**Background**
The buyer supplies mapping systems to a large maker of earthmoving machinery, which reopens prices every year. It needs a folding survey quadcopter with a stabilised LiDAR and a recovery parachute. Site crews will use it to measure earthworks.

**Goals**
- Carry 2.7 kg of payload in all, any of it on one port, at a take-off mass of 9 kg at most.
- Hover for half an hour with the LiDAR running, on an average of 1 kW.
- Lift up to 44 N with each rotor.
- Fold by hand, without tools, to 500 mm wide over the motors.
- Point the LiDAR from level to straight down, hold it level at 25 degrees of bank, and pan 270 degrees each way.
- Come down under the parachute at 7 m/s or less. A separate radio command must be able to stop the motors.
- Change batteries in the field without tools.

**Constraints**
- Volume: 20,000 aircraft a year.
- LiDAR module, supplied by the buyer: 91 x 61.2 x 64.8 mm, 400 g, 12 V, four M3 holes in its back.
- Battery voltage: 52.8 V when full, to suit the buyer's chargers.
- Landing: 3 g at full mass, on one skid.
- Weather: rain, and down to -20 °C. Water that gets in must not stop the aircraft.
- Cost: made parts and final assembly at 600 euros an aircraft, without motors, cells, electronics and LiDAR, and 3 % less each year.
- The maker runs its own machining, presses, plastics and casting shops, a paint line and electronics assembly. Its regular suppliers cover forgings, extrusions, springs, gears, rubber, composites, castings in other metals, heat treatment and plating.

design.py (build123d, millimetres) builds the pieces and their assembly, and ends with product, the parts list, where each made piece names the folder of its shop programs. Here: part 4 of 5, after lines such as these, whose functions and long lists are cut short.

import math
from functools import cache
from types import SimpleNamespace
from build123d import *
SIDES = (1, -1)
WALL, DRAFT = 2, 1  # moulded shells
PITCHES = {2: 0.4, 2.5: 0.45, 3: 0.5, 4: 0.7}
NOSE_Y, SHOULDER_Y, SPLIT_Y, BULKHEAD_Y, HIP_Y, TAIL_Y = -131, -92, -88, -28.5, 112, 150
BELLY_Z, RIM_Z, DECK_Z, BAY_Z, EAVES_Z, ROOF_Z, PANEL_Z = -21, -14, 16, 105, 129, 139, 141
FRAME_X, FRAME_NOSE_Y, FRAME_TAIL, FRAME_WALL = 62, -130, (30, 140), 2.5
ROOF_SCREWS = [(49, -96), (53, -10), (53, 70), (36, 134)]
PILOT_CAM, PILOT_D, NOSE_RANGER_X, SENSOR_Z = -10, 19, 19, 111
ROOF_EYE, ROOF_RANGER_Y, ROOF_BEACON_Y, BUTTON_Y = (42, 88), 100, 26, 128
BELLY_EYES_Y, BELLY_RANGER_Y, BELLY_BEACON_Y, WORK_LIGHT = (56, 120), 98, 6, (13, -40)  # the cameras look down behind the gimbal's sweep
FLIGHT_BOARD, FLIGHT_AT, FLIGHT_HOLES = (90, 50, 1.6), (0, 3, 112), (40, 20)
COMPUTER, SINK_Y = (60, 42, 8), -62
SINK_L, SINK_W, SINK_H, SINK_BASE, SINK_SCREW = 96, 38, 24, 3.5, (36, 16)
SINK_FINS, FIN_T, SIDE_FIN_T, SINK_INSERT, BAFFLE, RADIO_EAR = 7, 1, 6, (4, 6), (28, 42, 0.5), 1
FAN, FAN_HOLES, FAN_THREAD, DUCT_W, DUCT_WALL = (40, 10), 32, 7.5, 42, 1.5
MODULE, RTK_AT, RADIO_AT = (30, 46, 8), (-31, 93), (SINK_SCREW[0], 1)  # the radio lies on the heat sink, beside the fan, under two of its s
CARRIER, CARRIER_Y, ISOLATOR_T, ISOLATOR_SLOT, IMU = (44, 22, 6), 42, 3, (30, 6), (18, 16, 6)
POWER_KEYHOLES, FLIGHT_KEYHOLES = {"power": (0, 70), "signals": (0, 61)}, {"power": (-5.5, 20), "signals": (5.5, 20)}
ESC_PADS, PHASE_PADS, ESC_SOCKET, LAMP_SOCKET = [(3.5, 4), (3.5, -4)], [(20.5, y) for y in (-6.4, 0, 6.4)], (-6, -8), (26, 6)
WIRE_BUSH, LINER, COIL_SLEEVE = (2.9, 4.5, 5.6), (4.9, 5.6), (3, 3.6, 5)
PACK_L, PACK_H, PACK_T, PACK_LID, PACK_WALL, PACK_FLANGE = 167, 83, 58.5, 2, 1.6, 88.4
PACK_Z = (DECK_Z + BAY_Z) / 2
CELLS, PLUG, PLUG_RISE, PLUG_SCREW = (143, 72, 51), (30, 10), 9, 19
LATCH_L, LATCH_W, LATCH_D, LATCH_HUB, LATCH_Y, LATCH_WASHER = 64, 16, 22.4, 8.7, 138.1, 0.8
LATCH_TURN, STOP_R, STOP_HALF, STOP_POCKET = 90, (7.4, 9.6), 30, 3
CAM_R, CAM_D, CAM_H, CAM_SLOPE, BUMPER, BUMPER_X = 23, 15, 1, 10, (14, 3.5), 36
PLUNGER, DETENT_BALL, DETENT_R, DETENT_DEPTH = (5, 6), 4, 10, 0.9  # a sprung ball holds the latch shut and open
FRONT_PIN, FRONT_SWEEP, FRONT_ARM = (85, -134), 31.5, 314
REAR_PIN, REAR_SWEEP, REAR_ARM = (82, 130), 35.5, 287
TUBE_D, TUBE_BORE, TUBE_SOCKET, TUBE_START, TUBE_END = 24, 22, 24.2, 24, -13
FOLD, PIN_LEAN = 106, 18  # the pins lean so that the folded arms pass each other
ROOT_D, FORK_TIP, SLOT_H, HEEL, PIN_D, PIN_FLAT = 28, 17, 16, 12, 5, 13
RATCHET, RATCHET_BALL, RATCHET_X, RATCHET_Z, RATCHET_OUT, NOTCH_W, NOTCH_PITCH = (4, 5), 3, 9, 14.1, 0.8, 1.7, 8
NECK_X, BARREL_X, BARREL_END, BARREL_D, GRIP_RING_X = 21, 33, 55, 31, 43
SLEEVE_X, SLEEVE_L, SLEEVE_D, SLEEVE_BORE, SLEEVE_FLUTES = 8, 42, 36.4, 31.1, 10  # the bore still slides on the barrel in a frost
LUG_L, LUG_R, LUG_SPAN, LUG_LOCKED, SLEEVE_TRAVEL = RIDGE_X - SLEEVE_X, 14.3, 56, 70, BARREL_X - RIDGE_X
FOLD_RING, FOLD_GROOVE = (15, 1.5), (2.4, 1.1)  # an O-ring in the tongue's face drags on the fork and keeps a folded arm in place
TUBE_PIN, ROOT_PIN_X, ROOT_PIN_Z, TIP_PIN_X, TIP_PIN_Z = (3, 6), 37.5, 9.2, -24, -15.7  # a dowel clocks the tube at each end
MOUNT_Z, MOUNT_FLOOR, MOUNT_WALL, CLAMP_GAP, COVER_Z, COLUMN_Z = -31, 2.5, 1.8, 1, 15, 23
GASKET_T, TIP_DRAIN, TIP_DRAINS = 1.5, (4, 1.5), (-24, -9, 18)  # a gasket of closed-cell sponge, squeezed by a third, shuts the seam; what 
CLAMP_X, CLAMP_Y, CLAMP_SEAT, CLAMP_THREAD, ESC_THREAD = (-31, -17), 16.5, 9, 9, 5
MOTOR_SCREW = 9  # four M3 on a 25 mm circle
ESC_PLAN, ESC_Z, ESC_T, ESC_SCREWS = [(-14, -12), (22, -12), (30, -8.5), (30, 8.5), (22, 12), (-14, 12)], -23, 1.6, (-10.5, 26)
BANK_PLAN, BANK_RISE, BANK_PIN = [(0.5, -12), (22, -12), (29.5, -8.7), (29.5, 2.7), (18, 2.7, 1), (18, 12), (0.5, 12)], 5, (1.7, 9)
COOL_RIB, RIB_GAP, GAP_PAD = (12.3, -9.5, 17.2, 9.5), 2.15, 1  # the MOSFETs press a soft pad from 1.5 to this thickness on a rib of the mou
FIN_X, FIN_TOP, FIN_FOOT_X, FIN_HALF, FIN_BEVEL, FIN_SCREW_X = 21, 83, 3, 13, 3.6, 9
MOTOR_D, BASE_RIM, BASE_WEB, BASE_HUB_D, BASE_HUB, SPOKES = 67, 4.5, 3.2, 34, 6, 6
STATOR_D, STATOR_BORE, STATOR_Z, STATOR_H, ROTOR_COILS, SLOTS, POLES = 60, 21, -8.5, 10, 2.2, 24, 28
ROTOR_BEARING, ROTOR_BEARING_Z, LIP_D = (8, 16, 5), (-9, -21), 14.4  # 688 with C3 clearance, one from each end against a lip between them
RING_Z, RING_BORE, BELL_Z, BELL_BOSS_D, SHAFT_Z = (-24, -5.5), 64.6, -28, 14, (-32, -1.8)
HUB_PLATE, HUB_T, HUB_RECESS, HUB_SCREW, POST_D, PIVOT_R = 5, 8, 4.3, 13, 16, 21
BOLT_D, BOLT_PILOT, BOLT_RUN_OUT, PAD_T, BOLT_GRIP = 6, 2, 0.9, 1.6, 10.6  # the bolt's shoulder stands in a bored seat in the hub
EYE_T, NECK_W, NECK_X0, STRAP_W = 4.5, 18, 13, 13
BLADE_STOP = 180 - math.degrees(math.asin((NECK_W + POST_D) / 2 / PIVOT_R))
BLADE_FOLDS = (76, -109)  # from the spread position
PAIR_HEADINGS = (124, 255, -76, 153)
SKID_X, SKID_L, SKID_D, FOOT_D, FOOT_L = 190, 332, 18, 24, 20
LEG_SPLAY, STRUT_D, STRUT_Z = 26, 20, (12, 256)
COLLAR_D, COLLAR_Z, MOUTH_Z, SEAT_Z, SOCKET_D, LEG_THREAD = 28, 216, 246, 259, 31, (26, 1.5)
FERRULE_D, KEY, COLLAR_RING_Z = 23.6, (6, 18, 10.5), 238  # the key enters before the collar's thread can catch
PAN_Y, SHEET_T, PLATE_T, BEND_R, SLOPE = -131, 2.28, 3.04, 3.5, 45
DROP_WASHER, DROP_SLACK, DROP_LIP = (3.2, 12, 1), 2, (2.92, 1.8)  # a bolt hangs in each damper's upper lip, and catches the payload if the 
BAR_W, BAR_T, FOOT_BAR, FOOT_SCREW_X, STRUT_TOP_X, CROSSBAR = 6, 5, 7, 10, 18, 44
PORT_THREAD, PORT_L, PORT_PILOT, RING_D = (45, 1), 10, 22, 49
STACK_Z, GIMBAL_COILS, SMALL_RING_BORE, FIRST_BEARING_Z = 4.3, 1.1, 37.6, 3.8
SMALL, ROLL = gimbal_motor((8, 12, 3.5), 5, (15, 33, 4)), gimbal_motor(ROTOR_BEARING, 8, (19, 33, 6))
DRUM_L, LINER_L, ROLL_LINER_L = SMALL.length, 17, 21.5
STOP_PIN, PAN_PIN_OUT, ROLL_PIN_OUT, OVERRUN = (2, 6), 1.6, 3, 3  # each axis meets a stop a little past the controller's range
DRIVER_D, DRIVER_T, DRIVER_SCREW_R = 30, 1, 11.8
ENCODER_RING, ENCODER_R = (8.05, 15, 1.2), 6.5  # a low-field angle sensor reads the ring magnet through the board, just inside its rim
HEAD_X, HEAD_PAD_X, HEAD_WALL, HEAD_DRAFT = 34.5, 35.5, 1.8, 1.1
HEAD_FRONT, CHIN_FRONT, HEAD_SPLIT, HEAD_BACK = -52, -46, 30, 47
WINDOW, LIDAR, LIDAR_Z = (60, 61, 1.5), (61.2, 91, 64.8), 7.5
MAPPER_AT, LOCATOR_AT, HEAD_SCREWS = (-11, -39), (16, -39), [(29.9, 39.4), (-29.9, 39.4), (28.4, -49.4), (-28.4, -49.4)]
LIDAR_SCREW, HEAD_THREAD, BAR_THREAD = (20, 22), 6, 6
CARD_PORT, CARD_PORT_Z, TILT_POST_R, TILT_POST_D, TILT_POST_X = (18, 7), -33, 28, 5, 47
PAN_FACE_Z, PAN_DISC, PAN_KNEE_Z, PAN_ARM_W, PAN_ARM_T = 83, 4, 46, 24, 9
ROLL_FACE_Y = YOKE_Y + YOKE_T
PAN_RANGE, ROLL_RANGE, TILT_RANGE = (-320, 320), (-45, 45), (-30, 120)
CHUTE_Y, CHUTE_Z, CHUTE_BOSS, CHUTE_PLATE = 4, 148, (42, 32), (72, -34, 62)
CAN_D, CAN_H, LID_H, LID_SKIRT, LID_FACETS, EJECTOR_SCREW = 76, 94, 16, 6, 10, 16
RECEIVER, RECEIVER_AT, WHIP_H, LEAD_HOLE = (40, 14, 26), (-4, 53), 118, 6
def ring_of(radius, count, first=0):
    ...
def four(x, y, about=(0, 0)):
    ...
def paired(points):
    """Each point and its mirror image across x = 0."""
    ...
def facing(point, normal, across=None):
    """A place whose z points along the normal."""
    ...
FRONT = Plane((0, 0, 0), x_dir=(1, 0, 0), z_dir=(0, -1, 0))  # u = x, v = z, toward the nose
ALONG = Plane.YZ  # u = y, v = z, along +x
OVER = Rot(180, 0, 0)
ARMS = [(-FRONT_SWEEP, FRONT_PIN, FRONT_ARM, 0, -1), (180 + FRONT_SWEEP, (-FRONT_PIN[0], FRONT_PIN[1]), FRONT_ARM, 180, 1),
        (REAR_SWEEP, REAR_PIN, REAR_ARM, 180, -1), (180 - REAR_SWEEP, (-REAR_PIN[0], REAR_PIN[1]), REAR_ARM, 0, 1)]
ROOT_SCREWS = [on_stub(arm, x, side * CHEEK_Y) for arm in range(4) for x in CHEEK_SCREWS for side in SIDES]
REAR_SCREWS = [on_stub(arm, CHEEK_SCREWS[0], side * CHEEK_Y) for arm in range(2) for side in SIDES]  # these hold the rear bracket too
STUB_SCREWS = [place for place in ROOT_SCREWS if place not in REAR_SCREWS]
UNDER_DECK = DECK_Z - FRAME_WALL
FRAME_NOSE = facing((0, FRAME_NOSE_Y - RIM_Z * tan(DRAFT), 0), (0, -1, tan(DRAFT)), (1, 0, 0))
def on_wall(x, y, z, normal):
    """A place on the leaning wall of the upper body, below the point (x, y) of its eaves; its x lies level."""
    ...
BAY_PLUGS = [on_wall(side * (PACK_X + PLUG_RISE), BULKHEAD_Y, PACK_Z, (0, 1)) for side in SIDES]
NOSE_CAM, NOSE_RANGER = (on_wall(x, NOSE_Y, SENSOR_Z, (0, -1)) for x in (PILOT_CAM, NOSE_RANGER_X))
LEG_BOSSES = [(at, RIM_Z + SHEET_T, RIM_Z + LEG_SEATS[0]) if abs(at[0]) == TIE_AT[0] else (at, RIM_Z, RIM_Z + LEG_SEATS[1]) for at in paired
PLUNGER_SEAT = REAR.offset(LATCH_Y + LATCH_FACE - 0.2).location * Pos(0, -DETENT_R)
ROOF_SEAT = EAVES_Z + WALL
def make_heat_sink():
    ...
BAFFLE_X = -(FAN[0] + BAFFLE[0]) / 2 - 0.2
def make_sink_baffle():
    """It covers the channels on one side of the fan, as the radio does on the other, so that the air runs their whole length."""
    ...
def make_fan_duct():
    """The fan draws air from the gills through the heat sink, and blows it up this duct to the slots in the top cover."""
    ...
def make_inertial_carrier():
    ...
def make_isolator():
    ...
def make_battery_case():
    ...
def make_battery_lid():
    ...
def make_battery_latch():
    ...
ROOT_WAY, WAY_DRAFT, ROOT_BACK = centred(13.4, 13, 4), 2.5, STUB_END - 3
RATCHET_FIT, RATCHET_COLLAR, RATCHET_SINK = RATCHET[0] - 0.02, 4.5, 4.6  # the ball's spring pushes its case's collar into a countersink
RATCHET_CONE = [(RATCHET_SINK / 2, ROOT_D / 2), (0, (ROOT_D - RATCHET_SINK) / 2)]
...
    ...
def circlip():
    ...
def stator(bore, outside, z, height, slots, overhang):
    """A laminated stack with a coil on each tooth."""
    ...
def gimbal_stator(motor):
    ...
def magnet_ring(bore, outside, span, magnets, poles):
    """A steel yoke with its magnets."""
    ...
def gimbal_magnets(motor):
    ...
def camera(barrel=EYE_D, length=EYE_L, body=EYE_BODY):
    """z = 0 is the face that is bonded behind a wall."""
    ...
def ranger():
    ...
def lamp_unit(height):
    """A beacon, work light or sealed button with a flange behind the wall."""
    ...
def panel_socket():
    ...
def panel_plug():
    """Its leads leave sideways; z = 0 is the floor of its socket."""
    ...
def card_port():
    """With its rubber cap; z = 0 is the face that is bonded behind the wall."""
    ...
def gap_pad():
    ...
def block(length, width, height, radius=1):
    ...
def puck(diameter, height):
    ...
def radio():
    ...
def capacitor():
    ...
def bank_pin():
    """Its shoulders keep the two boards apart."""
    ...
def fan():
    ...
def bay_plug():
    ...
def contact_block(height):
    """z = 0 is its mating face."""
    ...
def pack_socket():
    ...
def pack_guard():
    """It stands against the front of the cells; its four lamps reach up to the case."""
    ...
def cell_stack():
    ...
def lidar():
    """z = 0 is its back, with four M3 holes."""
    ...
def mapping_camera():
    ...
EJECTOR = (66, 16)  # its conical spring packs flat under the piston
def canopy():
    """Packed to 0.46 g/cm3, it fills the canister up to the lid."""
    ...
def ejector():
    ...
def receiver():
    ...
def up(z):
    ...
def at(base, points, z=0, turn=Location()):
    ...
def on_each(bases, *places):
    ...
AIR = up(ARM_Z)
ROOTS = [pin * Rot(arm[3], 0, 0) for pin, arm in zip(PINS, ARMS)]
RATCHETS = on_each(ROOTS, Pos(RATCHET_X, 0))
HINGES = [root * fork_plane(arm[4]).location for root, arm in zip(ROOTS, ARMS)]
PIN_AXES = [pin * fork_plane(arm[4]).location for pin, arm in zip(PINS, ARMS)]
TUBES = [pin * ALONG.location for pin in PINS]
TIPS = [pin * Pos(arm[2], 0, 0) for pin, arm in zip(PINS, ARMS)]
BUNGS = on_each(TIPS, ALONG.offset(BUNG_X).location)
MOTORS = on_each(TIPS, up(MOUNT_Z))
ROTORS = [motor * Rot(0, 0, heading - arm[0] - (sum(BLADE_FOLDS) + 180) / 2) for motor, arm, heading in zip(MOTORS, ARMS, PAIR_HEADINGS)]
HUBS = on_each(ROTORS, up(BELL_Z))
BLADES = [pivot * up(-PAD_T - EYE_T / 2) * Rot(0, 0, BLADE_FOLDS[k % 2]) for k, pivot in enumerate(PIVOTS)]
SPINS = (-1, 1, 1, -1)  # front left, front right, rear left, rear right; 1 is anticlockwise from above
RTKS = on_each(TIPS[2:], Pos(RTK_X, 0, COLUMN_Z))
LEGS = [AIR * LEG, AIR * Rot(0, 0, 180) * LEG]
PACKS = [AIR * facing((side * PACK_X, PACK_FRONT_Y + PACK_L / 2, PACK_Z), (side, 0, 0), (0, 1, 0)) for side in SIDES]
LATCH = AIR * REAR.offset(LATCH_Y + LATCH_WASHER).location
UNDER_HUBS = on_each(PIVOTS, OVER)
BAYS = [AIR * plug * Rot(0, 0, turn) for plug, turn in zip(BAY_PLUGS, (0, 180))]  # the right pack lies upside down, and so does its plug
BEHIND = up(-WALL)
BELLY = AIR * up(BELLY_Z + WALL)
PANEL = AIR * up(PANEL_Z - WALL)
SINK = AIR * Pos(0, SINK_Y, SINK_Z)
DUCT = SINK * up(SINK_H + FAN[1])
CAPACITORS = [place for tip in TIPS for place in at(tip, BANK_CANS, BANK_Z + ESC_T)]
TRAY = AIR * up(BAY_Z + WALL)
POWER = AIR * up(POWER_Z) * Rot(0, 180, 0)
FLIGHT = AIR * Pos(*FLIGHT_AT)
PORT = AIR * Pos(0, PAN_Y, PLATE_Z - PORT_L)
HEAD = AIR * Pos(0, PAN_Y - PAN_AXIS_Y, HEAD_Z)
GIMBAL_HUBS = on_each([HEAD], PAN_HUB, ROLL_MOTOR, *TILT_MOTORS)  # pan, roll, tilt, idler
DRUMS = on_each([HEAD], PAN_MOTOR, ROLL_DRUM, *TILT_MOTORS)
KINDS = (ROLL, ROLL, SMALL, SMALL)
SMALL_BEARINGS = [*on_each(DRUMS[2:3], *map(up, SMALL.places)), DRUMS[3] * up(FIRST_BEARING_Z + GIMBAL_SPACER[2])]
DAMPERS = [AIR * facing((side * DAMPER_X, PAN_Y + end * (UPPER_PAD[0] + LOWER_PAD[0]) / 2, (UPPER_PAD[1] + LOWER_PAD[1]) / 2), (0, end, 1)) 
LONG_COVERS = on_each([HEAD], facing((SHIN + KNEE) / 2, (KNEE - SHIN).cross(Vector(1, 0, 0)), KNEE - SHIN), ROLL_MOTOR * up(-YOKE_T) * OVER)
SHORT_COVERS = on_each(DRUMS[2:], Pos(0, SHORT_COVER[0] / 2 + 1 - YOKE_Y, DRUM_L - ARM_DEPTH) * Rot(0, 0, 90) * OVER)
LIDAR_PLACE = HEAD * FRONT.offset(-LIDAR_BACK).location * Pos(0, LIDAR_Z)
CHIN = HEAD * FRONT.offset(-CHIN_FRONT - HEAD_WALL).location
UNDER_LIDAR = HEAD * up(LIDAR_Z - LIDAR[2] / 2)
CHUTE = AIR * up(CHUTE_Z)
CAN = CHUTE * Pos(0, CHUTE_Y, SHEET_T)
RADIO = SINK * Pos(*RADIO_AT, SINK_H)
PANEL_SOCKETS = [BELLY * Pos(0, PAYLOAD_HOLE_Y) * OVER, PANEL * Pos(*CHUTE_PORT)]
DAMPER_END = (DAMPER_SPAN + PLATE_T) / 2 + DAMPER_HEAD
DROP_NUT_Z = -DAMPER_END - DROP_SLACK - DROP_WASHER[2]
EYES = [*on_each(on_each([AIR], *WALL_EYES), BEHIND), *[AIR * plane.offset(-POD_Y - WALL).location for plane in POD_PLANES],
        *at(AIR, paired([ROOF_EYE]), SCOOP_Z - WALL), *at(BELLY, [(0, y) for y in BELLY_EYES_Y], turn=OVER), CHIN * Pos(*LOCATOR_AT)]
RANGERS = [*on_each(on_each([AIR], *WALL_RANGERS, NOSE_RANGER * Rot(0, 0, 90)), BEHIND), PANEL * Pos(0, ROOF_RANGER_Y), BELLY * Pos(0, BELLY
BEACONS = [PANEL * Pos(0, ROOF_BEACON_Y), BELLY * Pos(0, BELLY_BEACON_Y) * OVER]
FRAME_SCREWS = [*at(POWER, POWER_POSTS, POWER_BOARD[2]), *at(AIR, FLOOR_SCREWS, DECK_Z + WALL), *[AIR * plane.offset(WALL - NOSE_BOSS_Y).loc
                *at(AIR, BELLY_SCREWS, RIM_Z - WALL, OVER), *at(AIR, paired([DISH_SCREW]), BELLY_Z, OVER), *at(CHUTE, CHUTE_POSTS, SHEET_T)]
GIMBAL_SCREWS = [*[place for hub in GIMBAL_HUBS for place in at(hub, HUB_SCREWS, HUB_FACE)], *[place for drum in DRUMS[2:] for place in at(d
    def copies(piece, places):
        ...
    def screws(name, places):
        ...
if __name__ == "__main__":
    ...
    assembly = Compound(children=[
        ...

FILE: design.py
        *copies(link_grommet(), [*at(POWER, POWER_KEYHOLES.values()), *at(FLIGHT, FLIGHT_KEYHOLES.values())]),  # Link grommet
        SINK * up(-COMPUTER[2]) * block(*COMPUTER),  # Vision computer
        SINK * make_heat_sink(),  # Heat sink
        SINK * up(SINK_H) * fan(),  # Fan
        DUCT * make_fan_duct(),  # Fan duct
        RADIO * radio(),  # Radio module
        SINK * Pos(BAFFLE_X, 0, SINK_H) * Rot(0, 0, 90) * make_sink_baffle(),  # Sink baffle
        *copies(insert(3, *SINK_INSERT), at(SINK, four(*SINK_SCREW))),  # Sink insert
        TRAY * Pos(*RTK_AT) * block(*MODULE),  # RTK receiver
        TRAY * Pos(0, CARRIER_Y) * make_isolator(),  # Isolator
        TRAY * Pos(0, CARRIER_Y, ISOLATOR_T) * make_inertial_carrier(),  # Inertial carrier

        *copies(block(*IMU), [*at(TRAY, paired([(9.5, CARRIER_Y)]), ISOLATOR_T + 3), UNDER_LIDAR * Pos(14, 13) * OVER]),  # Inertial unit
        *copies(camera(), EYES),  # Vision camera
        *copies(ranger(), RANGERS),  # Range sensor
        AIR * NOSE_CAM * BEHIND * camera(PILOT_D, 3.2, (24, 14)),  # Pilot camera
        *copies(lamp_unit(6), BEACONS),  # Beacon
        *copies(lamp_unit(2.5), at(BELLY, paired([WORK_LIGHT]), turn=OVER)),  # Work light
        PANEL * Pos(0, BUTTON_Y) * lamp_unit(3),  # Power button
        *copies(panel_socket(), PANEL_SOCKETS),  # Panel socket
        *copies(panel_plug(), PANEL_SOCKETS),  # Panel plug
        *copies(bay_plug(), on_each(BAYS, BEHIND)),  # Bay plug
        *copies(make_battery_case(), PACKS),  # Battery case
        *copies(make_battery_lid(), PACKS),  # Battery lid
        *copies(cell_stack(), on_each(PACKS, Pos(15.5 + (CELLS[0] - PACK_L) / 2, 0, PACK_LID))),  # Cell stack
        *copies(pack_guard(), on_each(PACKS, Pos(9 - PACK_L / 2, 0, 18))),  # Battery guard
        *copies(pack_socket(), on_each(PACKS, Pos(6.3 - PACK_L / 2, 0, PACK_LID))),  # Battery socket
        LATCH * up(PAD_T) * make_battery_latch(),  # Battery latch
        *copies(puck(*BUMPER), [AIR * on_wall(side * BUMPER_X, BULKHEAD_Y, PACK_Z, (0, 1)) for side in SIDES]),  # Latch pad
        AIR * PLUNGER_SEAT * plunger(PLUNGER, DETENT_BALL),  # Detent case
        LATCH * Pos(0, -DETENT_R, PAD_T + DETENT_DEPTH - DETENT_BALL / 2) * ball(DETENT_BALL),  # Detent ball
        LATCH * up(-LATCH_WASHER) * insert(4, 5, 6),  # Latch insert
        LATCH * up(-LATCH_WASHER) * ring(4.3, 9, LATCH_WASHER),  # Latch washer
        LATCH * up(LATCH_HUB + 2 * PAD_T) * ring(6.4, 12, 0.5),  # Latch spring
        *copies(make_hinge_root_left(), ROOTS[0::2]),  # Hinge root left
        *copies(make_hinge_root_right(), ROOTS[1::2]),  # Hinge root right
        *copies(make_harness_grommet(), on_each(ROOTS, ALONG.offset(ROOT_BACK).location)),  # Harness grommet
        *copies(make_hinge_tongue(), HINGES),  # Hinge tongue
        *copies(o_ring(*FOLD_RING), on_each(HINGES, up((SLOT_H + TONGUE_H) / 4 - FOLD_GROOVE[1] / 2))),  # Fold ring
        *copies(make_tongue_liner(), on_each(HINGES, ALONG.offset(TUBE_START).location)),  # Tongue liner
        *copies(make_hinge_pin(), on_each(PIN_AXES, up(PIN_FLAT))),  # Hinge pin
        *copies(lock_nut(4, 7, 5), on_each(PIN_AXES, up(-PIN_FLAT) * OVER)),  # Hinge nut
        *copies(make_lock_sleeve(), on_each(TUBES, up(SLEEVE_X) * Rot(0, 0, LUG_LOCKED))),  # Lock sleeve
        *copies(plunger(RATCHET, RATCHET_BALL, RATCHET_COLLAR, RATCHET_Z - RATCHET_CONE[1][1] - RATCHET_COLLAR / 2), on_each(RATCHETS, up(RATCHET_Z))),  # Ratchet case
        *copies(ball(RATCHET_BALL), on_each(RATCHETS, up(RATCHET_SEAT))),  # Ratchet ball
        *copies(o_ring(28.5, 1.5), on_each(TUBES, up(GRIP_RING_X))),  # Grip ring
        *copies(arm_tube(ARMS[:2]), on_each(TUBES[:2], up(TUBE_START))),  # Front arm tube
        *copies(arm_tube(ARMS[2:]), on_each(TUBES[2:], up(TUBE_START))),  # Rear arm tube
        *copies(make_tube_bung(), BUNGS),  # Tube bung
        *copies(dowel(*TUBE_PIN), [*on_each(HINGES, Pos(ROOT_PIN_X, 0, ROOT_PIN_Z)), *on_each(TIPS, Pos(TIP_PIN_X, 0, TIP_PIN_Z))]),  # Tube dowel
        *copies(make_motor_mount(), TIPS),  # Motor mount
        *copies(wire_bush(), [*[place for motor in MOTORS for place in at(motor, PHASE_PADS, MOUNT_FLOOR)], CHUTE * Pos(0, CHUTE_Y) * OVER]),  # Wire bush
        *copies(make_tip_gasket(), on_each(TIPS, up((CLAMP_GAP - GASKET_T) / 2), up((CLAMP_GAP + GASKET_T) / 2) * OVER)),  # Tip gasket
        *copies(make_tip_cover(), TIPS),  # Tip cover
        *copies(make_speed_controller(), on_each(TIPS, up(ESC_Z))),  # Speed controller
        *copies(gap_pad(), on_each(TIPS, up(ESC_Z - RIB_GAP))),  # Gap pad
        *copies(make_capacitor_board(), on_each(TIPS, up(BANK_Z))),  # Capacitor board
        *copies(capacitor(), CAPACITORS),  # Bus capacitor
        *copies(bank_pin(), [place for tip in TIPS for place in at(tip, ESC_PADS, ESC_Z + ESC_T)]),  # Bank pin
        *copies(ring(2.2, 4, BANK_RISE), on_each(TIPS, Pos(ESC_SCREWS[1], 0, ESC_Z + ESC_T))),  # Bank spacer
        *copies(make_lamp_lens(), on_each(TIPS, LAMP_PLACE)),  # Lamp lens
        *copies(block(7, 26, 2), on_each(TIPS, LAMP_PLACE * up(2.4))),  # Arm lamp
        *copies(make_antenna_fin(), TIPS[:2]),  # Antenna fin
        *copies(block(1.6, 11, 52, 0), on_each(TIPS[:2], Pos(FIN_X + 1.5, 0, COLUMN_Z))),  # Radio antenna
        *copies(make_rtk_base(), RTKS),  # RTK base
        *copies(make_rtk_cap(), RTKS),  # RTK cap
        *copies(puck(28, 28), on_each(RTKS, up(RTK_BASE_H))),  # RTK antenna
        *copies(make_motor_base(), MOTORS),  # Motor base
        *copies(stator(STATOR_BORE, STATOR_D, STATOR_Z - STATOR_H, STATOR_H, SLOTS, ROTOR_COILS), MOTORS),  # Rotor stator
        *copies(magnet_ring(RING_BORE, MOTOR_D, RING_Z, (STATOR_Z - STATOR_H - 0.5, STATOR_Z + 0.5), POLES), ROTORS),  # Rotor magnets
        *copies(make_motor_bell(), ROTORS),  # Motor bell
        *copies(make_motor_shaft(), ROTORS),  # Motor shaft
        *copies(outer_ring(*ROTOR_BEARING), on_each(MOTORS, *map(up, ROTOR_BEARING_Z))),  # Rotor bearing outer
        *copies(inner_ring(*ROTOR_BEARING), on_each(MOTORS, *map(up, ROTOR_BEARING_Z))),  # Rotor bearing inner
        *copies(circlip(), [*on_each(ROTORS, up(BEARING_STOP)), *[hub * up(kind.clip) for hub, kind in zip(GIMBAL_HUBS[:3], KINDS)]]),  # Circlip
        *copies(make_propeller_hub(), HUBS),  # Propeller hub
        *copies(make_blade_clockwise(), [*BLADES[:2], *BLADES[6:]]),  # Blade clockwise
        *copies(make_blade_anticlockwise(), BLADES[2:6]),  # Blade anticlockwise
        *copies(make_hub_strap(), on_each(HUBS, up(-HUB_T - BOLT_GRIP))),  # Hub strap
        *copies(make_blade_bolt(), [*on_each(UNDER_HUBS, up(BOLT_GRIP)), LATCH * up(BOLT_SHANK)]),  # Blade bolt
        *copies(ring(6.4, 12, PAD_T), [*on_each(UNDER_HUBS, up(0), up(PAD_T + EYE_T)), *on_each([LATCH], up(0), up(PAD_T + LATCH_HUB))]),  # Friction washer
        *copies(wave_washer(), on_each(UNDER_HUBS, up((EYE_T + 2 * PAD_T + BOLT_GRIP - SHEET_T) / 2))),  # Wave washer
        *copies(make_leg_socket(), LEGS),  # Leg socket
        *copies(make_leg_collar(), LEGS),  # Leg collar
        *copies(o_ring(STRUT_D, 1.5), on_each(LEGS, up(COLLAR_RING_Z))),  # Collar ring
        *copies(make_leg_ferrule(), LEGS),  # Leg ferrule
        *copies(ring(STRUT_D - 2, STRUT_D, STRUT_Z[1] - STRUT_Z[0]), on_each(LEGS, up(STRUT_Z[0]))),  # Leg strut
        *copies(make_skid_tee(), LEGS),  # Skid tee
        *copies(ring(SKID_D - 2, SKID_D, SKID_L - 2 * FOOT_END), on_each(LEGS, FRONT.offset(FOOT_END - SKID_L / 2).location)),  # Skid
        *copies(make_foot_cap(), on_each(LEGS, *[Rot(0, 0, turn) * FRONT.offset(-SKID_L / 2).location for turn in (0, 180)])),  # Foot cap
        AIR * FRONT_BRACKET * make_front_bracket(),  # Front bracket
        *copies(ring(*DROP_WASHER), at(AIR * FRAME_NOSE, paired([(FOOT_SCREW_X, 0)]), -FRAME_WALL, OVER)),  # Bracket washer
        *copies(lock_nut(3, 5.5, 4), at(AIR * FRAME_NOSE, paired([(FOOT_SCREW_X, 0)]), -FRAME_WALL - DROP_WASHER[2], OVER)),  # Bracket nut
        AIR * REAR_BRACKET * make_rear_bracket(),  # Rear bracket
        *copies(make_damper(), DAMPERS),  # Damper
        *copies(ring(*DROP_WASHER), on_each(DAMPERS, up(DAMPER_END), up(DROP_NUT_Z))),  # Damper washer
        *copies(lock_nut(3, 5.5, 4), on_each(DAMPERS, up(DROP_NUT_Z) * OVER)),  # Damper nut
        PORT * up(PORT_L) * make_damper_plate(),  # Damper plate
        PORT * make_payload_socket(),  # Payload socket
        PORT * make_lock_ring(),  # Lock ring
        PORT * up(-PLUG_FLANGE[1] / 2) * o_ring(PLUG_FLANGE[0], 1.5),  # Port ring
        PORT * make_payload_plug(),  # Payload plug
        PORT * Pos(DOWEL_R, 0, -4) * dowel(*PORT_KEY),  # Plug dowel
        PORT * up(MATING_Z) * contact_block(PORT_L - MATING_Z),  # Socket contacts
        PORT * up(MATING_Z) * OVER * contact_block(MATING_Z + 3),  # Plug contacts
        *copies(make_gimbal_drum(), DRUMS[2:]),  # Gimbal drum
        *copies(make_gimbal_hub(), GIMBAL_HUBS[2:]),  # Gimbal hub
        DRUMS[2] * gimbal_stator(SMALL),  # Gimbal stator
        GIMBAL_HUBS[2] * gimbal_magnets(SMALL),  # Gimbal magnets
        GIMBAL_HUBS[3] * up(SMALL.ring[0]) * make_idler_ring(),  # Idler ring
        *copies(outer_ring(*SMALL.bearing), SMALL_BEARINGS),  # Gimbal bearing outer
        *copies(inner_ring(*SMALL.bearing), SMALL_BEARINGS),  # Gimbal bearing inner
        *copies(make_gimbal_spacer(), [DRUMS[2] * up(FIRST_BEARING_Z + SMALL.bearing[2]), DRUMS[3] * up(FIRST_BEARING_Z)]),  # Gimbal spacer
        GIMBAL_HUBS[2] * up(SMALL.hub_end - LINER_L) * ring(*LINER, LINER_L),  # Cable liner
        *copies(make_roll_drum(), DRUMS[:2]),  # Roll drum
        *copies(make_roll_hub(), GIMBAL_HUBS[:2]),  # Roll hub
        *copies(gimbal_stator(ROLL), DRUMS[:2]),  # Roll stator
        *copies(gimbal_magnets(ROLL), GIMBAL_HUBS[:2]),  # Roll magnets
        *copies(outer_ring(*ROLL.bearing), on_each(DRUMS[:2], *map(up, ROLL.places))),  # Roll bearing outer
        *copies(inner_ring(*ROLL.bearing), on_each(DRUMS[:2], *map(up, ROLL.places))),  # Roll bearing inner
        *copies(make_roll_spacer(), on_each(DRUMS[:2], up(FIRST_BEARING_Z + ROLL.bearing[2]))),  # Roll spacer
        *copies(ring(*LINER, ROLL_LINER_L), [GIMBAL_HUBS[0] * up(-PAN_DISC), GIMBAL_HUBS[1] * up(ROLL.hub_end - ROLL_LINER_L)]),  # Roll liner
        *copies(ring(*ENCODER_RING), [hub * up(kind.hub_end - 1.25) for hub, kind in zip(GIMBAL_HUBS[:3], KINDS)]),  # Encoder magnet
        *copies(ring(*COIL_SLEEVE), [drum * Pos(*PHASE_WAY, kind.web) for drum, kind in zip(DRUMS[:3], KINDS)]),  # Coil sleeve
        *copies(make_gimbal_driver(), [drum * up(kind.ledge) for drum, kind in zip(DRUMS[:3], KINDS)]),  # Gimbal driver
        *copies(dowel(*STOP_PIN), [drum * STOP_PIN_MOUTH * up(out - STOP_PIN[1]) for drum, out in zip(DRUMS, (PAN_PIN_OUT, ROLL_PIN_OUT))]),  # Stop pin
        DRUMS[0] * make_stop_ring(),  # Stop ring
        HEAD * make_pan_arm(),  # Pan arm
        HEAD * ROLL_MOTOR * make_yoke_bar(),  # Yoke bar
        *copies(make_yoke_arm(), on_each(DRUMS[2:], up(DRUM_L))),  # Yoke arm
        *copies(make_long_cover(), LONG_COVERS),  # Long cover
        *copies(make_short_cover(), SHORT_COVERS),  # Short cover
        HEAD * make_head_case(),  # Head case
        HEAD * make_head_back(),  # Head back
        HEAD * FRONT.offset(-HEAD_FRONT - WINDOW[2]).location * Pos(0, LIDAR_Z) * block(*WINDOW, 4),  # Lidar window
        LIDAR_PLACE * lidar(),  # Lidar module
        CHIN * Pos(*MAPPER_AT) * mapping_camera(),  # Mapping camera
        UNDER_LIDAR * Pos(-10, 13) * OVER * block(26, 26, 12),  # Head computer
        HEAD * facing((0, HEAD_BACK - HEAD_WALL, CARD_PORT_Z), (0, 1, 0), (1, 0, 0)) * card_port(),  # Card port
        CHUTE * make_parachute_plate(),  # Parachute plate
        *copies(thimble(), at(CHUTE, BRIDLE_HOLES[::2], SHEET_T)),  # Thimble
        CAN * make_canister(),  # Canister
        CAN * up(CAN_H) * make_canister_lid(),  # Canister lid
        CAN * up(WALL) * ejector(),  # Ejector
        CAN * up(WALL + EJECTOR[1]) * canopy(),  # Canopy
        CHUTE * Pos(*RECEIVER_AT, SHEET_T) * receiver(),  # Termination receiver
        *screws("Root screw", at(AIR, ROOT_SCREWS, UNDER_DECK + 0.3)),  # Root screw
        *screws("Stub screw", at(AIR, STUB_SCREWS, RIM_Z - WALL, OVER)),  # Stub screw
        *screws("Leg screw", [AIR * Pos(*place, seat) for place, _, seat in LEG_BOSSES]),  # Leg screw
        *screws("Frame screw", FRAME_SCREWS),  # Frame screw
        *screws("Rear bracket screw", at(AIR, REAR_SCREWS, REAR_FOOT_Z - FOOT_BAR / 2, OVER)),  # Rear bracket screw
        *screws("Cover screw", [*at(FLIGHT, four(*FLIGHT_HOLES), FLIGHT_BOARD[2]), *at(AIR, paired(ROOF_SCREWS), ROOF_SEAT)]),  # Cover screw
        *screws("Plug screw", on_each(on_each([AIR], *BAY_PLUGS), *[Pos(0, side * PLUG_SCREW, 0.05) for side in SIDES])),  # Plug screw
        *screws("Sink screw", [SINK * Pos(x, y, SINK_H + (RADIO_EAR if x > 0 else BAFFLE[2])) for x, y in four(*SINK_SCREW)]),  # Sink screw
        *screws("Fan screw", at(DUCT, four(FAN_HOLES / 2, FAN_HOLES / 2), WALL)),  # Fan screw
        *screws("Front bracket screw", at(AIR * FRAME_NOSE, paired([(FOOT_SCREW_X, 0)]), FOOT_BAR)),  # Front bracket screw
        *screws("Clamp screw", [place for tip in TIPS for place in at(tip, CLAMP_SCREWS, CLAMP_SEAT)]),  # Clamp screw
        *screws("Motor screw", [place for motor in MOTORS for place in at(motor, four(MOTOR_SCREW, MOTOR_SCREW), MOUNT_FLOOR)]),  # Motor screw
        *screws("Controller screw", on_each(TIPS, Pos(ESC_SCREWS[0], 0, ESC_Z + ESC_T))),  # Controller screw
        *screws("Bank screw", on_each(TIPS, Pos(ESC_SCREWS[1], 0, BANK_Z + ESC_T))),  # Bank screw
        *screws("Antenna screw", on_each(TIPS, *[Pos(x, 0, COLUMN_Z - WALL) * OVER for x in TOP_SCREWS])),  # Antenna screw
        *screws("Hub screw", [place for hub in HUBS for place in at(hub, ring_of(HUB_SCREW, 2, 90), -HUB_PLATE, OVER)]),  # Hub screw
        *screws("Damper bolt", on_each(DAMPERS, up(DAMPER_END + DROP_WASHER[2]))),  # Damper bolt
        *screws("Socket screw", at(PORT, PORT_SCREWS, PORT_L + PLATE_T)),  # Socket screw
        *screws("Gimbal screw", GIMBAL_SCREWS),  # Gimbal screw

        *screws("Roll drum screw", at(DRUMS[1], DRUM_SCREWS, PAN_BACK - ROLL_FACE_Y)),  # Roll drum screw
        *screws("Pan drum screw", at(PORT, DRUM_SCREWS)),  # Pan drum screw
        *screws("Driver screw", [place for drum, kind in zip(DRUMS[:3], KINDS) for place in at(drum, DRIVER_SCREWS, kind.ledge + DRIVER_T)]),  # Driver screw
        *screws("Yoke screw", [place for drum in DRUMS[2:] for place in at(drum, YOKE_SCREWS, DRUM_L + ARM_T)]),  # Yoke screw
        *screws("Head screw", [HEAD * facing((x, BACK_SEAT, z), (0, 1, 0)) for x, z in HEAD_SCREWS]),  # Head screw
        *screws("Lidar screw", [HEAD * facing((x, HEAD_BACK, z), (0, 1, 0)) for x, z in LIDAR_SCREWS]),  # Lidar screw
        *screws("Ejector screw", at(CHUTE, EJECTOR_SCREWS, turn=OVER)),  # Ejector screw
    ])

    # ------------------------------------------------------------ pieces

    SHELL, DARK, BLACK, METAL = "#585b60 plastic", "#3a3c40 plastic", "#1f2022 plastic", "#3d3f43 paint"
    ANODISED = "#232427 anodised"
    CONTACTS = "phosphor bronze"  # in a nylon body
    NYLON, BLEND, CAST, BAR, SHEET = "PA6-GF30", "PC-ABS", "aluminium A380", "aluminium 6061-T6", "aluminium 5052-H32"
    made = {
        "Centre frame": (NYLON, SHELL), "Belly cover": (NYLON, DARK), "Mid body": (BLEND, SHELL), "Front shell": (BLEND, SHELL), "Top cover": (BLEND, "#6a6e74 plastic"),
        "Power board": ("FR4", "green"), "Flight board": ("FR4", "green"), "Speed controller": ("FR4", "green"), "Gimbal driver": ("FR4", "green"),
        "Capacitor board": ("FR4", "green"), "Sink baffle": ("PC", BLACK), "Tube bung": ("rubber EPDM", "black rubber"), "Tip gasket": ("foam", "black rubber"),
        "Heat sink": ("aluminium 6063-T6", "aluminium"), "Fan duct": (BLEND, BLACK), "Isolator": ("foam", "#4f7fb5 rubber"), "Inertial carrier": ("zinc", "zinc"),
        "Battery case": ("PC-ABS V0", "#2a2b2d plastic"), "Battery lid": ("PC-ABS V0", BLACK), "Battery latch": (NYLON, DARK),
        "Hinge root left": (CAST, "#606368 paint"), "Hinge root right": (CAST, "#606368 paint"), "Hinge tongue": (CAST, METAL),
        "Hinge pin": ("stainless steel 304", "stainless steel"), "Blade bolt": ("stainless steel 304", "stainless steel"),
        "Lock sleeve": ("PBT-GF30", DARK),  # unlike nylon, it does not swell in damp air
        "Harness grommet": ("rubber EPDM", "black rubber"), "Tongue liner": ("rubber EPDM", "black rubber"),
        "Motor mount": (CAST, "#303134 paint"), "Tip cover": (NYLON, "#303134 plastic"), "Lamp lens": ("PC", "#e0412f plastic"), "Antenna fin": (BLEND, DARK),
        "RTK base": (BLEND, DARK), "RTK cap": (BLEND, DARK), "Motor base": (CAST, "#2a2b2d paint"), "Motor bell": (CAST, "#2a2b2d paint"),
        "Motor shaft": ("stainless steel 420", "stainless steel"), "Propeller hub": (CAST, "#2a2b2d paint"),
        "Blade clockwise": (NYLON, "#2d2f33 plastic"), "Blade anticlockwise": (NYLON, "#2d2f33 plastic"),
        "Hub strap": (SHEET, ANODISED), "Leg tie": (SHEET, ANODISED), "Long cover": ("PC", DARK), "Short cover": ("PC", DARK),
        "Leg socket": (CAST, METAL), "Leg collar": (BAR, ANODISED), "Leg ferrule": (NYLON, BLACK), "Skid tee": (NYLON, DARK), "Foot cap": ("rubber EPDM", "black rubber"),
        "Front bracket": (CAST, "#6a6e74 paint"), "Rear bracket": (CAST, "#6a6e74 paint"), "Damper plate": (SHEET, ANODISED), "Damper": ("silicone", "dark grey rubber"),
        "Payload socket": (BAR, ANODISED), "Lock ring": (BAR, ANODISED), "Payload plug": (BAR, ANODISED),
        "Gimbal drum": (BAR, ANODISED), "Gimbal hub": (BAR, ANODISED), "Idler ring": (BAR, ANODISED), "Gimbal spacer": (BAR, "aluminium"),
        "Roll drum": (BAR, ANODISED), "Roll hub": (BAR, ANODISED), "Roll spacer": (BAR, "aluminium"), "Stop ring": ("acetal (POM)", BLACK),
        "Pan arm": (CAST, METAL), "Yoke bar": (CAST, METAL), "Yoke arm": (CAST, METAL), "Head case": (CAST, METAL), "Head back": (CAST, METAL),
        "Parachute plate": (SHEET, ANODISED), "Canister": (BLEND, "#23243a plastic"), "Canister lid": (BLEND, "#17181b plastic"),
    }

    def holes(d, points, depth):
        return {"threads": [{"male": False, "d": d, "pitch": PITCHES[d], "from": [x, y, 0], "to": [x, y, depth]} for x, y in points]}

    def unit(name, grams, finish=BLACK, material="ABS", **more):
        return {"bought": name, "grams": grams, "finish": finish, "material": material, **more}

    def carbon(outside, length, worked=""):
        return unit(f"carbon fibre tube {outside} x {outside - 2} x {length}{worked}", round(math.pi * (outside - 1) * length * 0.00155), "#34353a plastic", "carbon fibre")

    ROTOR_MOTOR, GIMBAL_MOTOR = "frameless outrunner motor 6010, 24N28P, 115 rpm/V, 52.8 V 950 W", "frameless gimbal motor 3304, 12N14P, 12 V 6 W"
    ROLL_DRIVE, DETENT = "frameless gimbal motor 3306, 12N14P, 12 V 6 W", "press-in spring ball plunger 5 x 6, ball 4, 6 to 12 N"
    CLICK, WIDE_WASHER = "press-in spring ball plunger 4 x 5 with collar, ball 3, 6 to 12 N", unit("wide washer 3.2 x 12 x 1", 0.8, "blackened steel", "mild steel S235")
    bought = {
        **{name: {"bought": size, "finish": "blackened steel"} for name, size in SCREWS.items()},
        "Hinge nut": {"bought": "ISO10511 M4"}, "Bracket nut": {"bought": "ISO10511 M3"}, "Damper nut": {"bought": "ISO10511 M3"}, "Latch insert": {"bought": "INSERT M4x6"},
        "Plug dowel": {"bought": "ISO2338 3x12"}, "Tube dowel": {"bought": "ISO2338 3x6"}, "Stop pin": {"bought": "ISO2338 2x6"},
        "Friction washer": {"bought": "NYLON M6"}, "Latch washer": {"bought": "ISO7089 M4"}, "Latch spring": {"bought": "DIN137 M6"}, "Sink insert": {"bought": "INSERT M3x6"},
        "Grip ring": {"bought": "ORING 28.5x1.5"}, "Collar ring": {"bought": "ORING 20x1.5"}, "Port ring": {"bought": "ORING 43x1.5"}, "Fold ring": {"bought": "ORING 15x1.5"},
        "Detent case": unit(DETENT, 0.4, "stainless steel", "stainless steel 303"), "Detent ball": unit(DETENT, 0.3, "stainless steel", "stainless steel 420"),
        "Ratchet case": unit(CLICK, 0.2, "stainless steel", "stainless steel 303"), "Ratchet ball": unit(CLICK, 0.1, "stainless steel", "stainless steel 420"),
        "Latch pad": unit("self-adhesive urethane foam pad 14 x 3.5, 15 N at a quarter", 0.2, "black rubber", "foam"),
        "Link grommet": unit("slit rubber grommet for a 6.5 hole in 1.6 sheet, gripping 3.5", 0.2, "black rubber", "rubber EPDM"),
        "Damper washer": WIDE_WASHER, "Bracket washer": WIDE_WASHER, "Thimble": unit("flanged cord bush 3.4 x 6, rounded", 0.2, BLACK, "PA6"),
        "Wave washer": unit("three-wave spring washer 6.4 x 12 x 0.2, 20 N", 0.1, "stainless steel", "stainless spring steel 301", flexible=True),
        "Circlip": unit("snap ring SW 8 x 0.8", 0.15, "blackened steel", "spring steel", flexible=True),
        "Rotor bearing outer": {"bought": "BEARING 688"}, "Rotor bearing inner": {"bought": "BEARING 688"},
        "Roll bearing outer": {"bought": "BEARING 688"}, "Roll bearing inner": {"bought": "BEARING 688"},
        "Gimbal bearing outer": unit("ball bearing MR128ZZ 8 x 12 x 3.5", 0.7, "steel", "bearing steel 100Cr6"),
        "Gimbal bearing inner": unit("ball bearing MR128ZZ 8 x 12 x 3.5", 0.4, "steel", "bearing steel 100Cr6"),
        "Rotor stator": unit(ROTOR_MOTOR, 132, "copper", "electrical steel M270-35A"), "Rotor magnets": unit(ROTOR_MOTOR, 60, "blackened steel", "mild steel S235"),
        "Gimbal stator": unit(GIMBAL_MOTOR, 17, "copper", "electrical steel M270-35A"), "Gimbal magnets": unit(GIMBAL_MOTOR, 14, "blackened steel", "mild steel S235"),
        "Roll stator": unit(ROLL_DRIVE, 22, "copper", "electrical steel M270-35A"), "Roll magnets": unit(ROLL_DRIVE, 19, "blackened steel", "mild steel S235"),
        "Wire bush": unit("rubber cable bush 2.9 x 4.5", 0.1, "black rubber", "rubber EPDM"), "Cable liner": unit("silicone sleeve 4.9 x 5.6 x 17", 0.1, "white rubber", "silicone"),
        "Roll liner": unit("silicone sleeve 4.9 x 5.6 x 21.5", 0.1, "white rubber", "silicone"), "Coil sleeve": unit("silicone sleeve 3 x 3.6 x 5", 0.02, "white rubber", "silicone"),
        "Gap pad": unit("soft thermal gap pad 19 x 4.9 x 1.5, 5 W/mK", 0.4, "grey rubber", "silicone"),
        "Bus capacitor": unit("hybrid polymer capacitor 100 uF 80 V, 10 x 16, 3.5 A ripple, 125 C", 1.9, "aluminium", "aluminium"),
        "Bank pin": unit("shouldered solder pin 1.7 x 9, tinned, 25 A", 0.3, "nickel", "brass"), "Bank spacer": unit("round spacer 2.2 x 4 x 5", 0.05, "white plastic", "PA6"),
        "Encoder magnet": unit("ring magnet 15 x 8 x 1.2, N42H, diametral", 1.1, "nickel", "steel"),
        "Front arm tube": carbon(TUBE_D, FRONT_ARM + TUBE_END - TUBE_START, ", cut and drilled"), "Rear arm tube": carbon(TUBE_D, REAR_ARM + TUBE_END - TUBE_START, ", cut and drilled"),
        "Leg strut": carbon(STRUT_D, STRUT_Z[1] - STRUT_Z[0]), "Skid": carbon(SKID_D, SKID_L - 2 * FOOT_END),
        "Vision computer": unit("sealed vision processing module with two Ethernet ports, 12 V 15 W", 55, "aluminium", BAR), "Fan": unit("waterproof fan 40 x 40 x 10, 12 V 2 W", 16),
        "Radio module": unit("sealed 2.4 and 5.8 GHz video link module with Ethernet, 5 V 6 W", 30, "aluminium", BAR),
        "RTK receiver": unit("dual-antenna RTK receiver module with time pulse, 5 V 1 W", 24, "aluminium", BAR),
        "Inertial unit": unit("inertial measurement module 5 V 0.3 W", 5, "aluminium", BAR), "Vision camera": unit("global-shutter camera module 5 V 0.3 W", 3, "#0c0c0e plastic"),
        "Range sensor": unit("infrared time-of-flight module 5 V 0.5 W", 4, "#0c0c0e plastic"), "Pilot camera": unit("145 degree camera module 5 V 1 W", 12, "#0c0c0e plastic"),
        "Beacon": unit("LED beacon 12 V 1 W", 3, "clear", "PC"), "Work light": unit("LED work light 12 V 2 W", 3, "clear", "PC"), "Arm lamp": unit("LED strip module 12 V 0.5 W", 1, "white plastic"),
        "Power button": unit("sealed push button switch 12 mm, 5 V 50 mA", 3), "Radio antenna": unit("dual-band printed antenna 52 x 11", 2, "green", "FR4"),
        "RTK antenna": unit("multi-band helix antenna 28 x 28, 5 V 0.2 W", 16, "white plastic"),
        "Bay plug": unit("blade battery connector, male, 60 V 80 A, with an XT60 pigtail", 14, BLACK, CONTACTS, **holes(2, [(0, side * PLUG_SCREW) for side in SIDES], -4)),
        "Battery socket": unit("blade battery connector, female, 60 V 80 A", 12, BLACK, CONTACTS),
        "Cell stack": unit("lithium-polymer pouch cells 12S, 46.2 V nominal, 52.8 V full, 5935 mAh, 274 Wh", 1190, "aluminium", BAR),
        "Battery guard": unit("12S battery protection module, 80 A out and 40 A in through back-to-back MOSFETs, with pre-charge, gauge, thermistor, fuse and charge lamps", 42, "green", "FR4"),
        "Socket contacts": unit("flanged spring contact block with locating peg, 16 poles, 12 V 5 A", 3, "brass", CONTACTS),
        "Plug contacts": unit("flanged contact pad block with locating peg, 16 poles, 12 V 5 A", 3, "brass", CONTACTS),
        "Panel socket": unit("sealed keyed push-pull panel socket 12 mm with pigtails, 16 poles, 12 V 5 A", 3, BLACK, CONTACTS),
        "Panel plug": unit("sealed keyed push-pull angle plug, 16 poles, 12 V 5 A", 3, BLACK, CONTACTS), "Card port": unit("microSD card slot module with rubber cap", 2),
        "Lidar module": unit("LiDAR module 905 nm, 91 x 61.2 x 64.8, 12 V 9 W", 400, "#2a2b2d paint", BAR, **holes(3, four(*LIDAR_SCREW), 8)),
        "Lidar window": unit("coated glass window 60 x 61 x 1.5", 14, "#3f9486 paint", "glass"),  # the green is its coating, clear at 905 nm
        "Mapping camera": unit("20 MP camera module 5 V 3 W", 40, "#0c0c0e plastic"), "Head computer": unit("recording computer module with Ethernet, 12 V 6 W", 14, "aluminium", BAR),
        "Ejector": unit("conical-spring ejector 66 x 16 with self-powered fall trigger", 130, "aluminium", BAR, **holes(3, four(EJECTOR_SCREW, EJECTOR_SCREW), 8)),
        "Canopy": unit("packed parachute canopy 5.5 m2 of 21 g/m2 ripstop, with UHMWPE lines", 150, "#e06a1c fabric", "fabric"),
        "Termination receiver": unit("868 MHz flight termination receiver with whip antenna, 5 V 0.5 W", 45),
    }
    pieces = {**{name: {"folder": name.lower().replace(" ", "_"), "material": material, "finish": finish} for name, (material, finish) in made.items()}, **bought}
    for name, male, (d, pitch), z0, z1 in (("Leg collar", True, LEG_THREAD, STRUT_Z[1], MOUTH_Z + 2.5), ("Leg socket", False, LEG_THREAD, MOUTH_Z, LEG_THREAD_END),
                                           ("Payload socket", True, PORT_THREAD, 0, PORT_L), ("Lock ring", False, PORT_THREAD, RING_TOP, 0)):
        pieces[name]["threads"] = [{"male": male, "d": d, "pitch": pitch, "from": [0, 0, z0], "to": [0, 0, z1]}]
    for name, profile in (("Hinge pin", HINGE_PIN), ("Blade bolt", BLADE_BOLT)):
        pieces[name]["threads"] = [{"male": True, "d": 4, "pitch": PITCHES[4], "from": [0, 0, profile[-4][1]], "to": [0, 0, profile[-1][1]]}]
    pieces["Propeller hub"].update(holes(4, ring_of(PIVOT_R, 2), HUB_THREAD_Z))

    # ------------------------------------------------------------ bodies, joints and drives

    def nth(name, k=0, per=1):
        """The k-th run of per copies of a piece."""
        return [f"{name}-{k * per + i + 1}" for i in range(per)]

    def run(name, first, last):
        return [f"{name}-{i}" for i in range(first, last + 1)]

    def kth(k, *names):
        return [f"{name}-{k + 1}" for name in names]

    def point(place):
        return [round(v, 4) for v in place.position]

    def way(place, direction=(0, 0, 1)):
        return [round(v, 6) for v in (place * Pos(*direction)).position - place.position]

    def joint(name, on, moves, place, kind="hinge", **more):
        return {"name": name, "type": kind, "on": on, "moves": moves, "at": point(place), "axis": way(place), **more}

    CORNERS, AXES = ("front left", "front right", "rear left", "rear right"), ("pan", "roll", "tilt")
    root_of = [f"Hinge root {('left', 'right')[k % 2]}-{k // 2 + 1}" for k in range(4)]
    tube_of = [f"{('Front', 'Rear')[k // 2]} arm tube-{k % 2 + 1}" for k in range(4)]
    blade_of = [*run("Blade clockwise", 1, 2), *run("Blade anticlockwise", 1, 4), *run("Blade clockwise", 3, 4)]
    aerial_of = [*[kth(k, "Radio antenna", "Antenna fin") for k in range(2)], *[kth(k, "RTK base", "RTK antenna", "RTK cap") for k in range(2)]]
    bodies, joints, joins, stops, drives, followers = {"frame": ["Centre frame-1"]}, [], [], [], [], []

    def join(kind, first, *others):
        joins.extend([first, other, kind] for other in others)

    for k, corner in enumerate(CORNERS):
        arm, lock, ratchet, rotor = (f"{corner} {part}" for part in ("arm", "lock", "ratchet", "rotor"))
        bodies[arm] = [tube_of[k], *aerial_of[k], *nth("Rotor bearing outer", k, 2), *nth("Clamp screw", k, 4), *nth("Motor screw", k, 4), *nth("Wire bush", k, 3),
                       *nth("Antenna screw", k, 2), *kth(k, "Hinge tongue", "Tongue liner", "Grip ring", "Motor mount", "Tip cover", "Speed controller", "Controller screw", "Tube bung"),
                       *nth("Tip gasket", k, 2), *nth("Bus capacitor", k, 3), *nth("Bank pin", k, 2), *kth(k, "Capacitor board", "Bank spacer", "Bank screw"),
                       *kth(k, "Lamp lens", "Arm lamp", "Motor base", "Rotor stator", "Fold ring", "Gap pad", "Tube dowel"), f"Tube dowel-{k + 5}"]
        bodies[lock], bodies[ratchet] = kth(k, "Lock sleeve"), kth(k, "Ratchet ball")
        bodies[rotor] = [*kth(k, "Rotor magnets", "Motor bell", "Motor shaft", "Circlip", "Propeller hub", "Hub strap"), *nth("Rotor bearing inner", k, 2), *nth("Hub screw", k, 2),
                         *nth("Blade bolt", k, 2), *nth("Friction washer", k, 4), *nth("Wave washer", k, 2)]
        freed = {f"{lock}.turn": -90, f"{lock}.slide": SLEEVE_TRAVEL,
                 **{f"{CORNERS[i]} rotor": SPINS[i] * ((ARMS[i][0] - PAIR_HEADINGS[i] + 180) % 360 - 180) for i in (k % 2, k % 2 + 2)}}
        if k > 1:  # the front arms are folded first
            freed |= {**joints[6 * (k - 2)]["after"], f"{CORNERS[k - 2]} arm": FOLD}
        joints += [joint(arm, "frame", arm, HINGES[k], range=[0, FOLD], after=freed, holds_by=[f"Lock sleeve-{k + 1}", root_of[k]]),
                   joint(lock, arm, lock, TUBES[k], "turn-slide", range={"slide": [0, SLEEVE_TRAVEL], "turn": [-90, 0]}, after={f"{lock}.turn": -90}, holds_by=kth(k, "Ratchet ball", "Lock sleeve")),
                   joint(ratchet, "frame", ratchet, RATCHETS[k], "slide", range=[-0.4, round(RATCHET_Z + RATCHET_OUT - RATCHET_BALL / 2 - RATCHET_SEAT, 2)]),
                   joint(rotor, arm, rotor, MOTORS[k] * (Location() if SPINS[k] > 0 else OVER))]
        stops += [{"joint": arm, "at": angle, "between": [f"Hinge tongue-{k + 1}", root_of[k]]} for angle in (0, FOLD)]
        followers.append({"joint": ratchet, "between": kth(k, "Ratchet ball", "Lock sleeve"), "toward": 1})
        # 0.083 N m per ampere and 17 A; at 4,230 rpm the propeller takes 1.22 N m and lifts 44 N
        drives.append({"joint": rotor, "by": kth(k, "Rotor stator", "Rotor magnets"), "rated": 0.8, "peak": 1.4, "speed": 25380, "brake": False})
        for i, fold in enumerate(BLADE_FOLDS):
            name, n = f"{corner} blade {i + 1}", 2 * k + i
            bodies[name] = [blade_of[n]]
            ends = [round(side * BLADE_STOP - fold, 1) for side in (-1, 1)]
            joints.append(joint(name, rotor, name, BLADES[n], range=ends, after={f"{corner} blade {2 - i}": -BLADE_FOLDS[1 - i]}, holds_by=[f"Friction washer-{2 * n + 2}", blade_of[n]]))
            stops += [{"joint": name, "at": end, "between": [blade_of[n], f"Propeller hub-{k + 1}"]} for end in ends]
        join("glue", tube_of[k], *kth(k, "Hinge tongue"))
        join("press", *kth(k, "Hinge tongue", "Tube dowel"))
        join("press", f"Motor mount-{k + 1}", f"Tube dowel-{k + 5}")
        join("glue", *kth(k, "Motor mount", "Gap pad"))
        join("snap", f"Harness grommet-{k + 1}", root_of[k])
        join("snap", *kth(k, "Tongue liner", "Hinge tongue"))
        join("glue", f"Motor mount-{k + 1}", *nth("Wire bush", k, 3))  # with silicone
        join("press", root_of[k], f"Ratchet case-{k + 1}")
        join("press", tube_of[k], f"Tube bung-{k + 1}")
        join("solder", f"Speed controller-{k + 1}", *nth("Bank pin", k, 2))
        join("solder", f"Capacitor board-{k + 1}", *nth("Bank pin", k, 2), *nth("Bus capacitor", k, 3))
        join("clamp", tube_of[k], *kth(k, "Motor mount", "Tip cover"))
        join("glue", f"Lamp lens-{k + 1}", *kth(k, "Motor mount", "Arm lamp"))
        join("press", f"Motor base-{k + 1}", *nth("Rotor bearing outer", k, 2))
        join("glue", f"Motor base-{k + 1}", *kth(k, "Rotor stator"))
        join("glue", f"Motor bell-{k + 1}", *kth(k, "Rotor magnets"))
        join("press", *kth(k, "Motor shaft", "Motor bell"))
        join("glue", f"Motor shaft-{k + 1}", *nth("Rotor bearing inner", k, 2))  # with retaining compound

    def of_axis(k, name):
        """A piece of the pan, roll, tilt or idler unit."""
        return f"Roll {name}-{k + 1}" if k < 2 else f"{'Cable' if name == 'liner' else 'Gimbal'} {name}-{k - 1}"

    def races(k, part):
        return nth(f"Roll bearing {part}", k, 2) if k < 2 else run(f"Gimbal bearing {part}", *{2: (1, 2), 3: (3, 3)}[k])

    def drum_side(k):
        driven = [of_axis(k, "stator"), *kth(k, "Coil sleeve", "Gimbal driver"), *nth("Driver screw", k, 2)] if k < 3 else []
        return [of_axis(k, "drum"), of_axis(k, "spacer"), *races(k, "outer"), *driven]

    def hub_side(k):
        driven = [of_axis(k, "magnets"), of_axis(k, "liner"), f"Encoder magnet-{k + 1}", f"Circlip-{k + 5}"] if k < 3 else ["Idler ring-1"]
        return [of_axis(k, "hub"), *races(k, "inner"), *nth("Gimbal screw", k, 3), *driven]

    bodies["pan"] = ["Pan arm-1", "Long cover-1", *hub_side(0), *drum_side(1), "Stop pin-2", *run("Roll drum screw", 1, 3)]
    bodies["roll"] = ["Yoke bar-1", "Long cover-2", *run("Yoke arm", 1, 2), *run("Short cover", 1, 2),
                      *hub_side(1), *drum_side(2), *drum_side(3), *run("Gimbal screw", 13, 18), *run("Yoke screw", 1, 4)]
    bodies["tilt"] = [*kth(0, "Head case", "Head back", "Lidar window", "Lidar module", "Mapping camera", "Head computer", "Card port"), "Inertial unit-3", "Vision camera-13",
                      *hub_side(2), *hub_side(3), *run("Head screw", 1, 4), *run("Lidar screw", 1, 4)]
    # The ranges are the controller's. The hard stops lie OVERRUN beyond them: pin, ring and lug for pan, pin and horns for roll, posts and yoke arms for tilt.
    for k, (name, on, reach) in enumerate(zip(AXES, ("frame", "pan", "roll"), (PAN_RANGE, ROLL_RANGE, TILT_RANGE))):
        joints.append(joint(name, on, name, GIMBAL_HUBS[k], range=list(reach)))
        drives.append({"joint": name, "by": [of_axis(k, "stator"), of_axis(k, "magnets")], "rated": 0.06, "peak": 0.12, "speed": 180, "brake": False})
        join("glue", of_axis(k, "drum"), of_axis(k, "stator"))
        join("glue", of_axis(k, "hub"), of_axis(k, "magnets"), f"Encoder magnet-{k + 1}", *races(k, "inner"))
        join("press", of_axis(k, "hub"), of_axis(k, "liner"))
        join("press", of_axis(k, "drum"), f"Coil sleeve-{k + 1}", *([f"Stop pin-{k + 1}"] if k < 2 else []))
    for k in range(4):
        join("press", of_axis(k, "drum"), *races(k, "outer"))
        join("snap", f"Damper-{k + 1}", ("Front bracket-1", "Rear bracket-1")[k // 2], "Damper plate-1")
        join("press", *kth(k, "Damper", "Damper bolt"))
    lost_motion = round(180 - RING_LUG_HALF - PAN_LUG_HALF, 1)
    bodies["stop ring"] = ["Stop ring-1"]
    joints.append(joint("stop ring", "pan", "stop ring", DRUMS[0], range=[-lost_motion, lost_motion]))
    stops += [{"joint": "stop ring", "at": side * lost_motion, "between": ["Stop ring-1", "Pan arm-1"]} for side in SIDES]

    bodies["latch"], bodies["detent"] = ["Battery latch-1"], ["Detent ball-1"]
    joints += [joint("latch", "frame", "latch", LATCH, range=[0, LATCH_TURN], holds_by=["Detent ball-1", "Battery latch-1"]),
               joint("detent", "frame", "detent", AIR * PLUNGER_SEAT, "slide", range=[-DETENT_DEPTH - 0.2, 0])]
    stops += [{"joint": "latch", "at": angle, "between": ["Battery latch-1", "Mid body-1"]} for angle in (0, LATCH_TURN)]
    followers += [{"joint": "detent", "between": ["Detent ball-1", "Battery latch-1"], "toward": 1}, {"joint": "stop ring", "between": ["Stop ring-1", "Stop pin-1"], "pushed": True}]
    for k, side in enumerate(("left", "right")):
        name = f"{side} battery"
        bodies[name] = kth(k, "Battery case", "Battery lid", "Cell stack", "Battery guard", "Battery socket")
        joints.append(joint(name, "frame", name, PACKS[k] * ALONG.location, "slide", range=[0, PACK_L + 15], after={"latch": LATCH_TURN}, comes_out=True))
        stops.append({"joint": name, "at": 0, "between": [f"Battery lid-{k + 1}", "Centre frame-1"]})
        join("weld", f"Battery lid-{k + 1}", *kth(k, "Battery case"))  # by ultrasound
        join("glue", f"Battery lid-{k + 1}", *kth(k, "Cell stack", "Battery socket"))
        join("glue", f"Cell stack-{k + 1}", *kth(k, "Battery guard"))
        join("glue", f"Leg strut-{k + 1}", *kth(k, "Leg ferrule", "Skid tee"))
        join("glue", f"Skid-{k + 1}", *kth(k, "Skid tee"))
        join("press", f"Skid-{k + 1}", *nth("Foot cap", k, 2))
        join("glue", f"Radio antenna-{k + 1}", *kth(k, "Tip cover"))
        join("glue", f"RTK base-{k + 1}", *kth(k, "RTK antenna", "RTK cap"))
        join("press", *kth(k, "Panel socket", "Panel plug"))
        join("glue", *kth(k, "Short cover", "Yoke arm"))
        join("glue", f"Long cover-{k + 1}", ("Pan arm-1", "Yoke bar-1")[k])
    join("glue", "Mid body-1", *run("Vision camera", 1, 6), *run("Range sensor", 1, 3), *run("Latch pad", 1, 2), *kth(0, "RTK receiver", "Isolator"))
    join("press", "Mid body-1", "Latch insert-1", *run("Sink insert", 1, 4))  # knurled and melted in
    join("press", "Mid body-1", "Detent case-1")
    join("glue", "Inertial carrier-1", "Isolator-1", *run("Inertial unit", 1, 2))
    join("glue", "Heat sink-1", "Vision computer-1")  # with thermal adhesive; the radio lies on paste
    join("snap", "Power board-1", *run("Link grommet", 1, 2))
    join("snap", "Flight board-1", *run("Link grommet", 3, 4))
    join("glue", "Front shell-1", *run("Vision camera", 7, 8), "Range sensor-4", "Pilot camera-1")
    join("glue", "Top cover-1", *run("Vision camera", 9, 10), "Range sensor-5", "Beacon-1", "Power button-1", "Panel socket-2")
    join("glue", "Belly cover-1", *run("Vision camera", 11, 12), "Range sensor-6", "Beacon-2", *run("Work light", 1, 2), "Panel socket-1")
    join("glue", "Head case-1", "Lidar window-1", "Mapping camera-1", "Vision camera-13")
    join("glue", "Lidar module-1", "Head computer-1", "Inertial unit-3")
    join("glue", "Head back-1", "Card port-1")
    join("glue", of_axis(3, "hub"), "Idler ring-1")
    join("glue", "Payload socket-1", "Socket contacts-1")
    join("glue", "Payload plug-1", "Plug contacts-1")
    join("press", "Payload plug-1", "Plug dowel-1")
    join("glue", "Parachute plate-1", "Termination receiver-1", "Wire bush-13", *run("Thimble", 1, 2))
    join("snap", "Canister lid-1", "Canister-1")

    # ------------------------------------------------------------ order of assembly

    UP, DOWN, AHEAD, ASTERN = [0, 0, 1], [0, 0, -1], [0, -1, 0], [0, 1, 0]

    def put(names, direction=None, travel=40):
        names = [names] if isinstance(names, str) else names
        return {"put": names, "from": direction, "travel": travel} if direction else {"put": names}

    def seat(name, place, back, lift):
        """A part that is lowered into a shell and then pushed into its opening."""
        return {"put": [name], "path": [way(place, (0, 0, -back)), [0, 0, lift]]}

    def group(name, direction, travel, *steps):
        return [{"group": name, "steps": list(steps)}, put(f"@{name}", direction, travel)]

    def bearings(outer, inner, direction, spacer):
        pairs = [put(list(pair), direction, 30) for pair in zip(outer, inner)]
        return [*pairs[:-1], put(spacer, direction, 30), pairs[-1]]

    def pivot_steps(n, piece, spring, direction):
        return [put(name, direction, 30) for name in (f"Friction washer-{2 * n + 1}", piece, f"Friction washer-{2 * n + 2}", spring)]
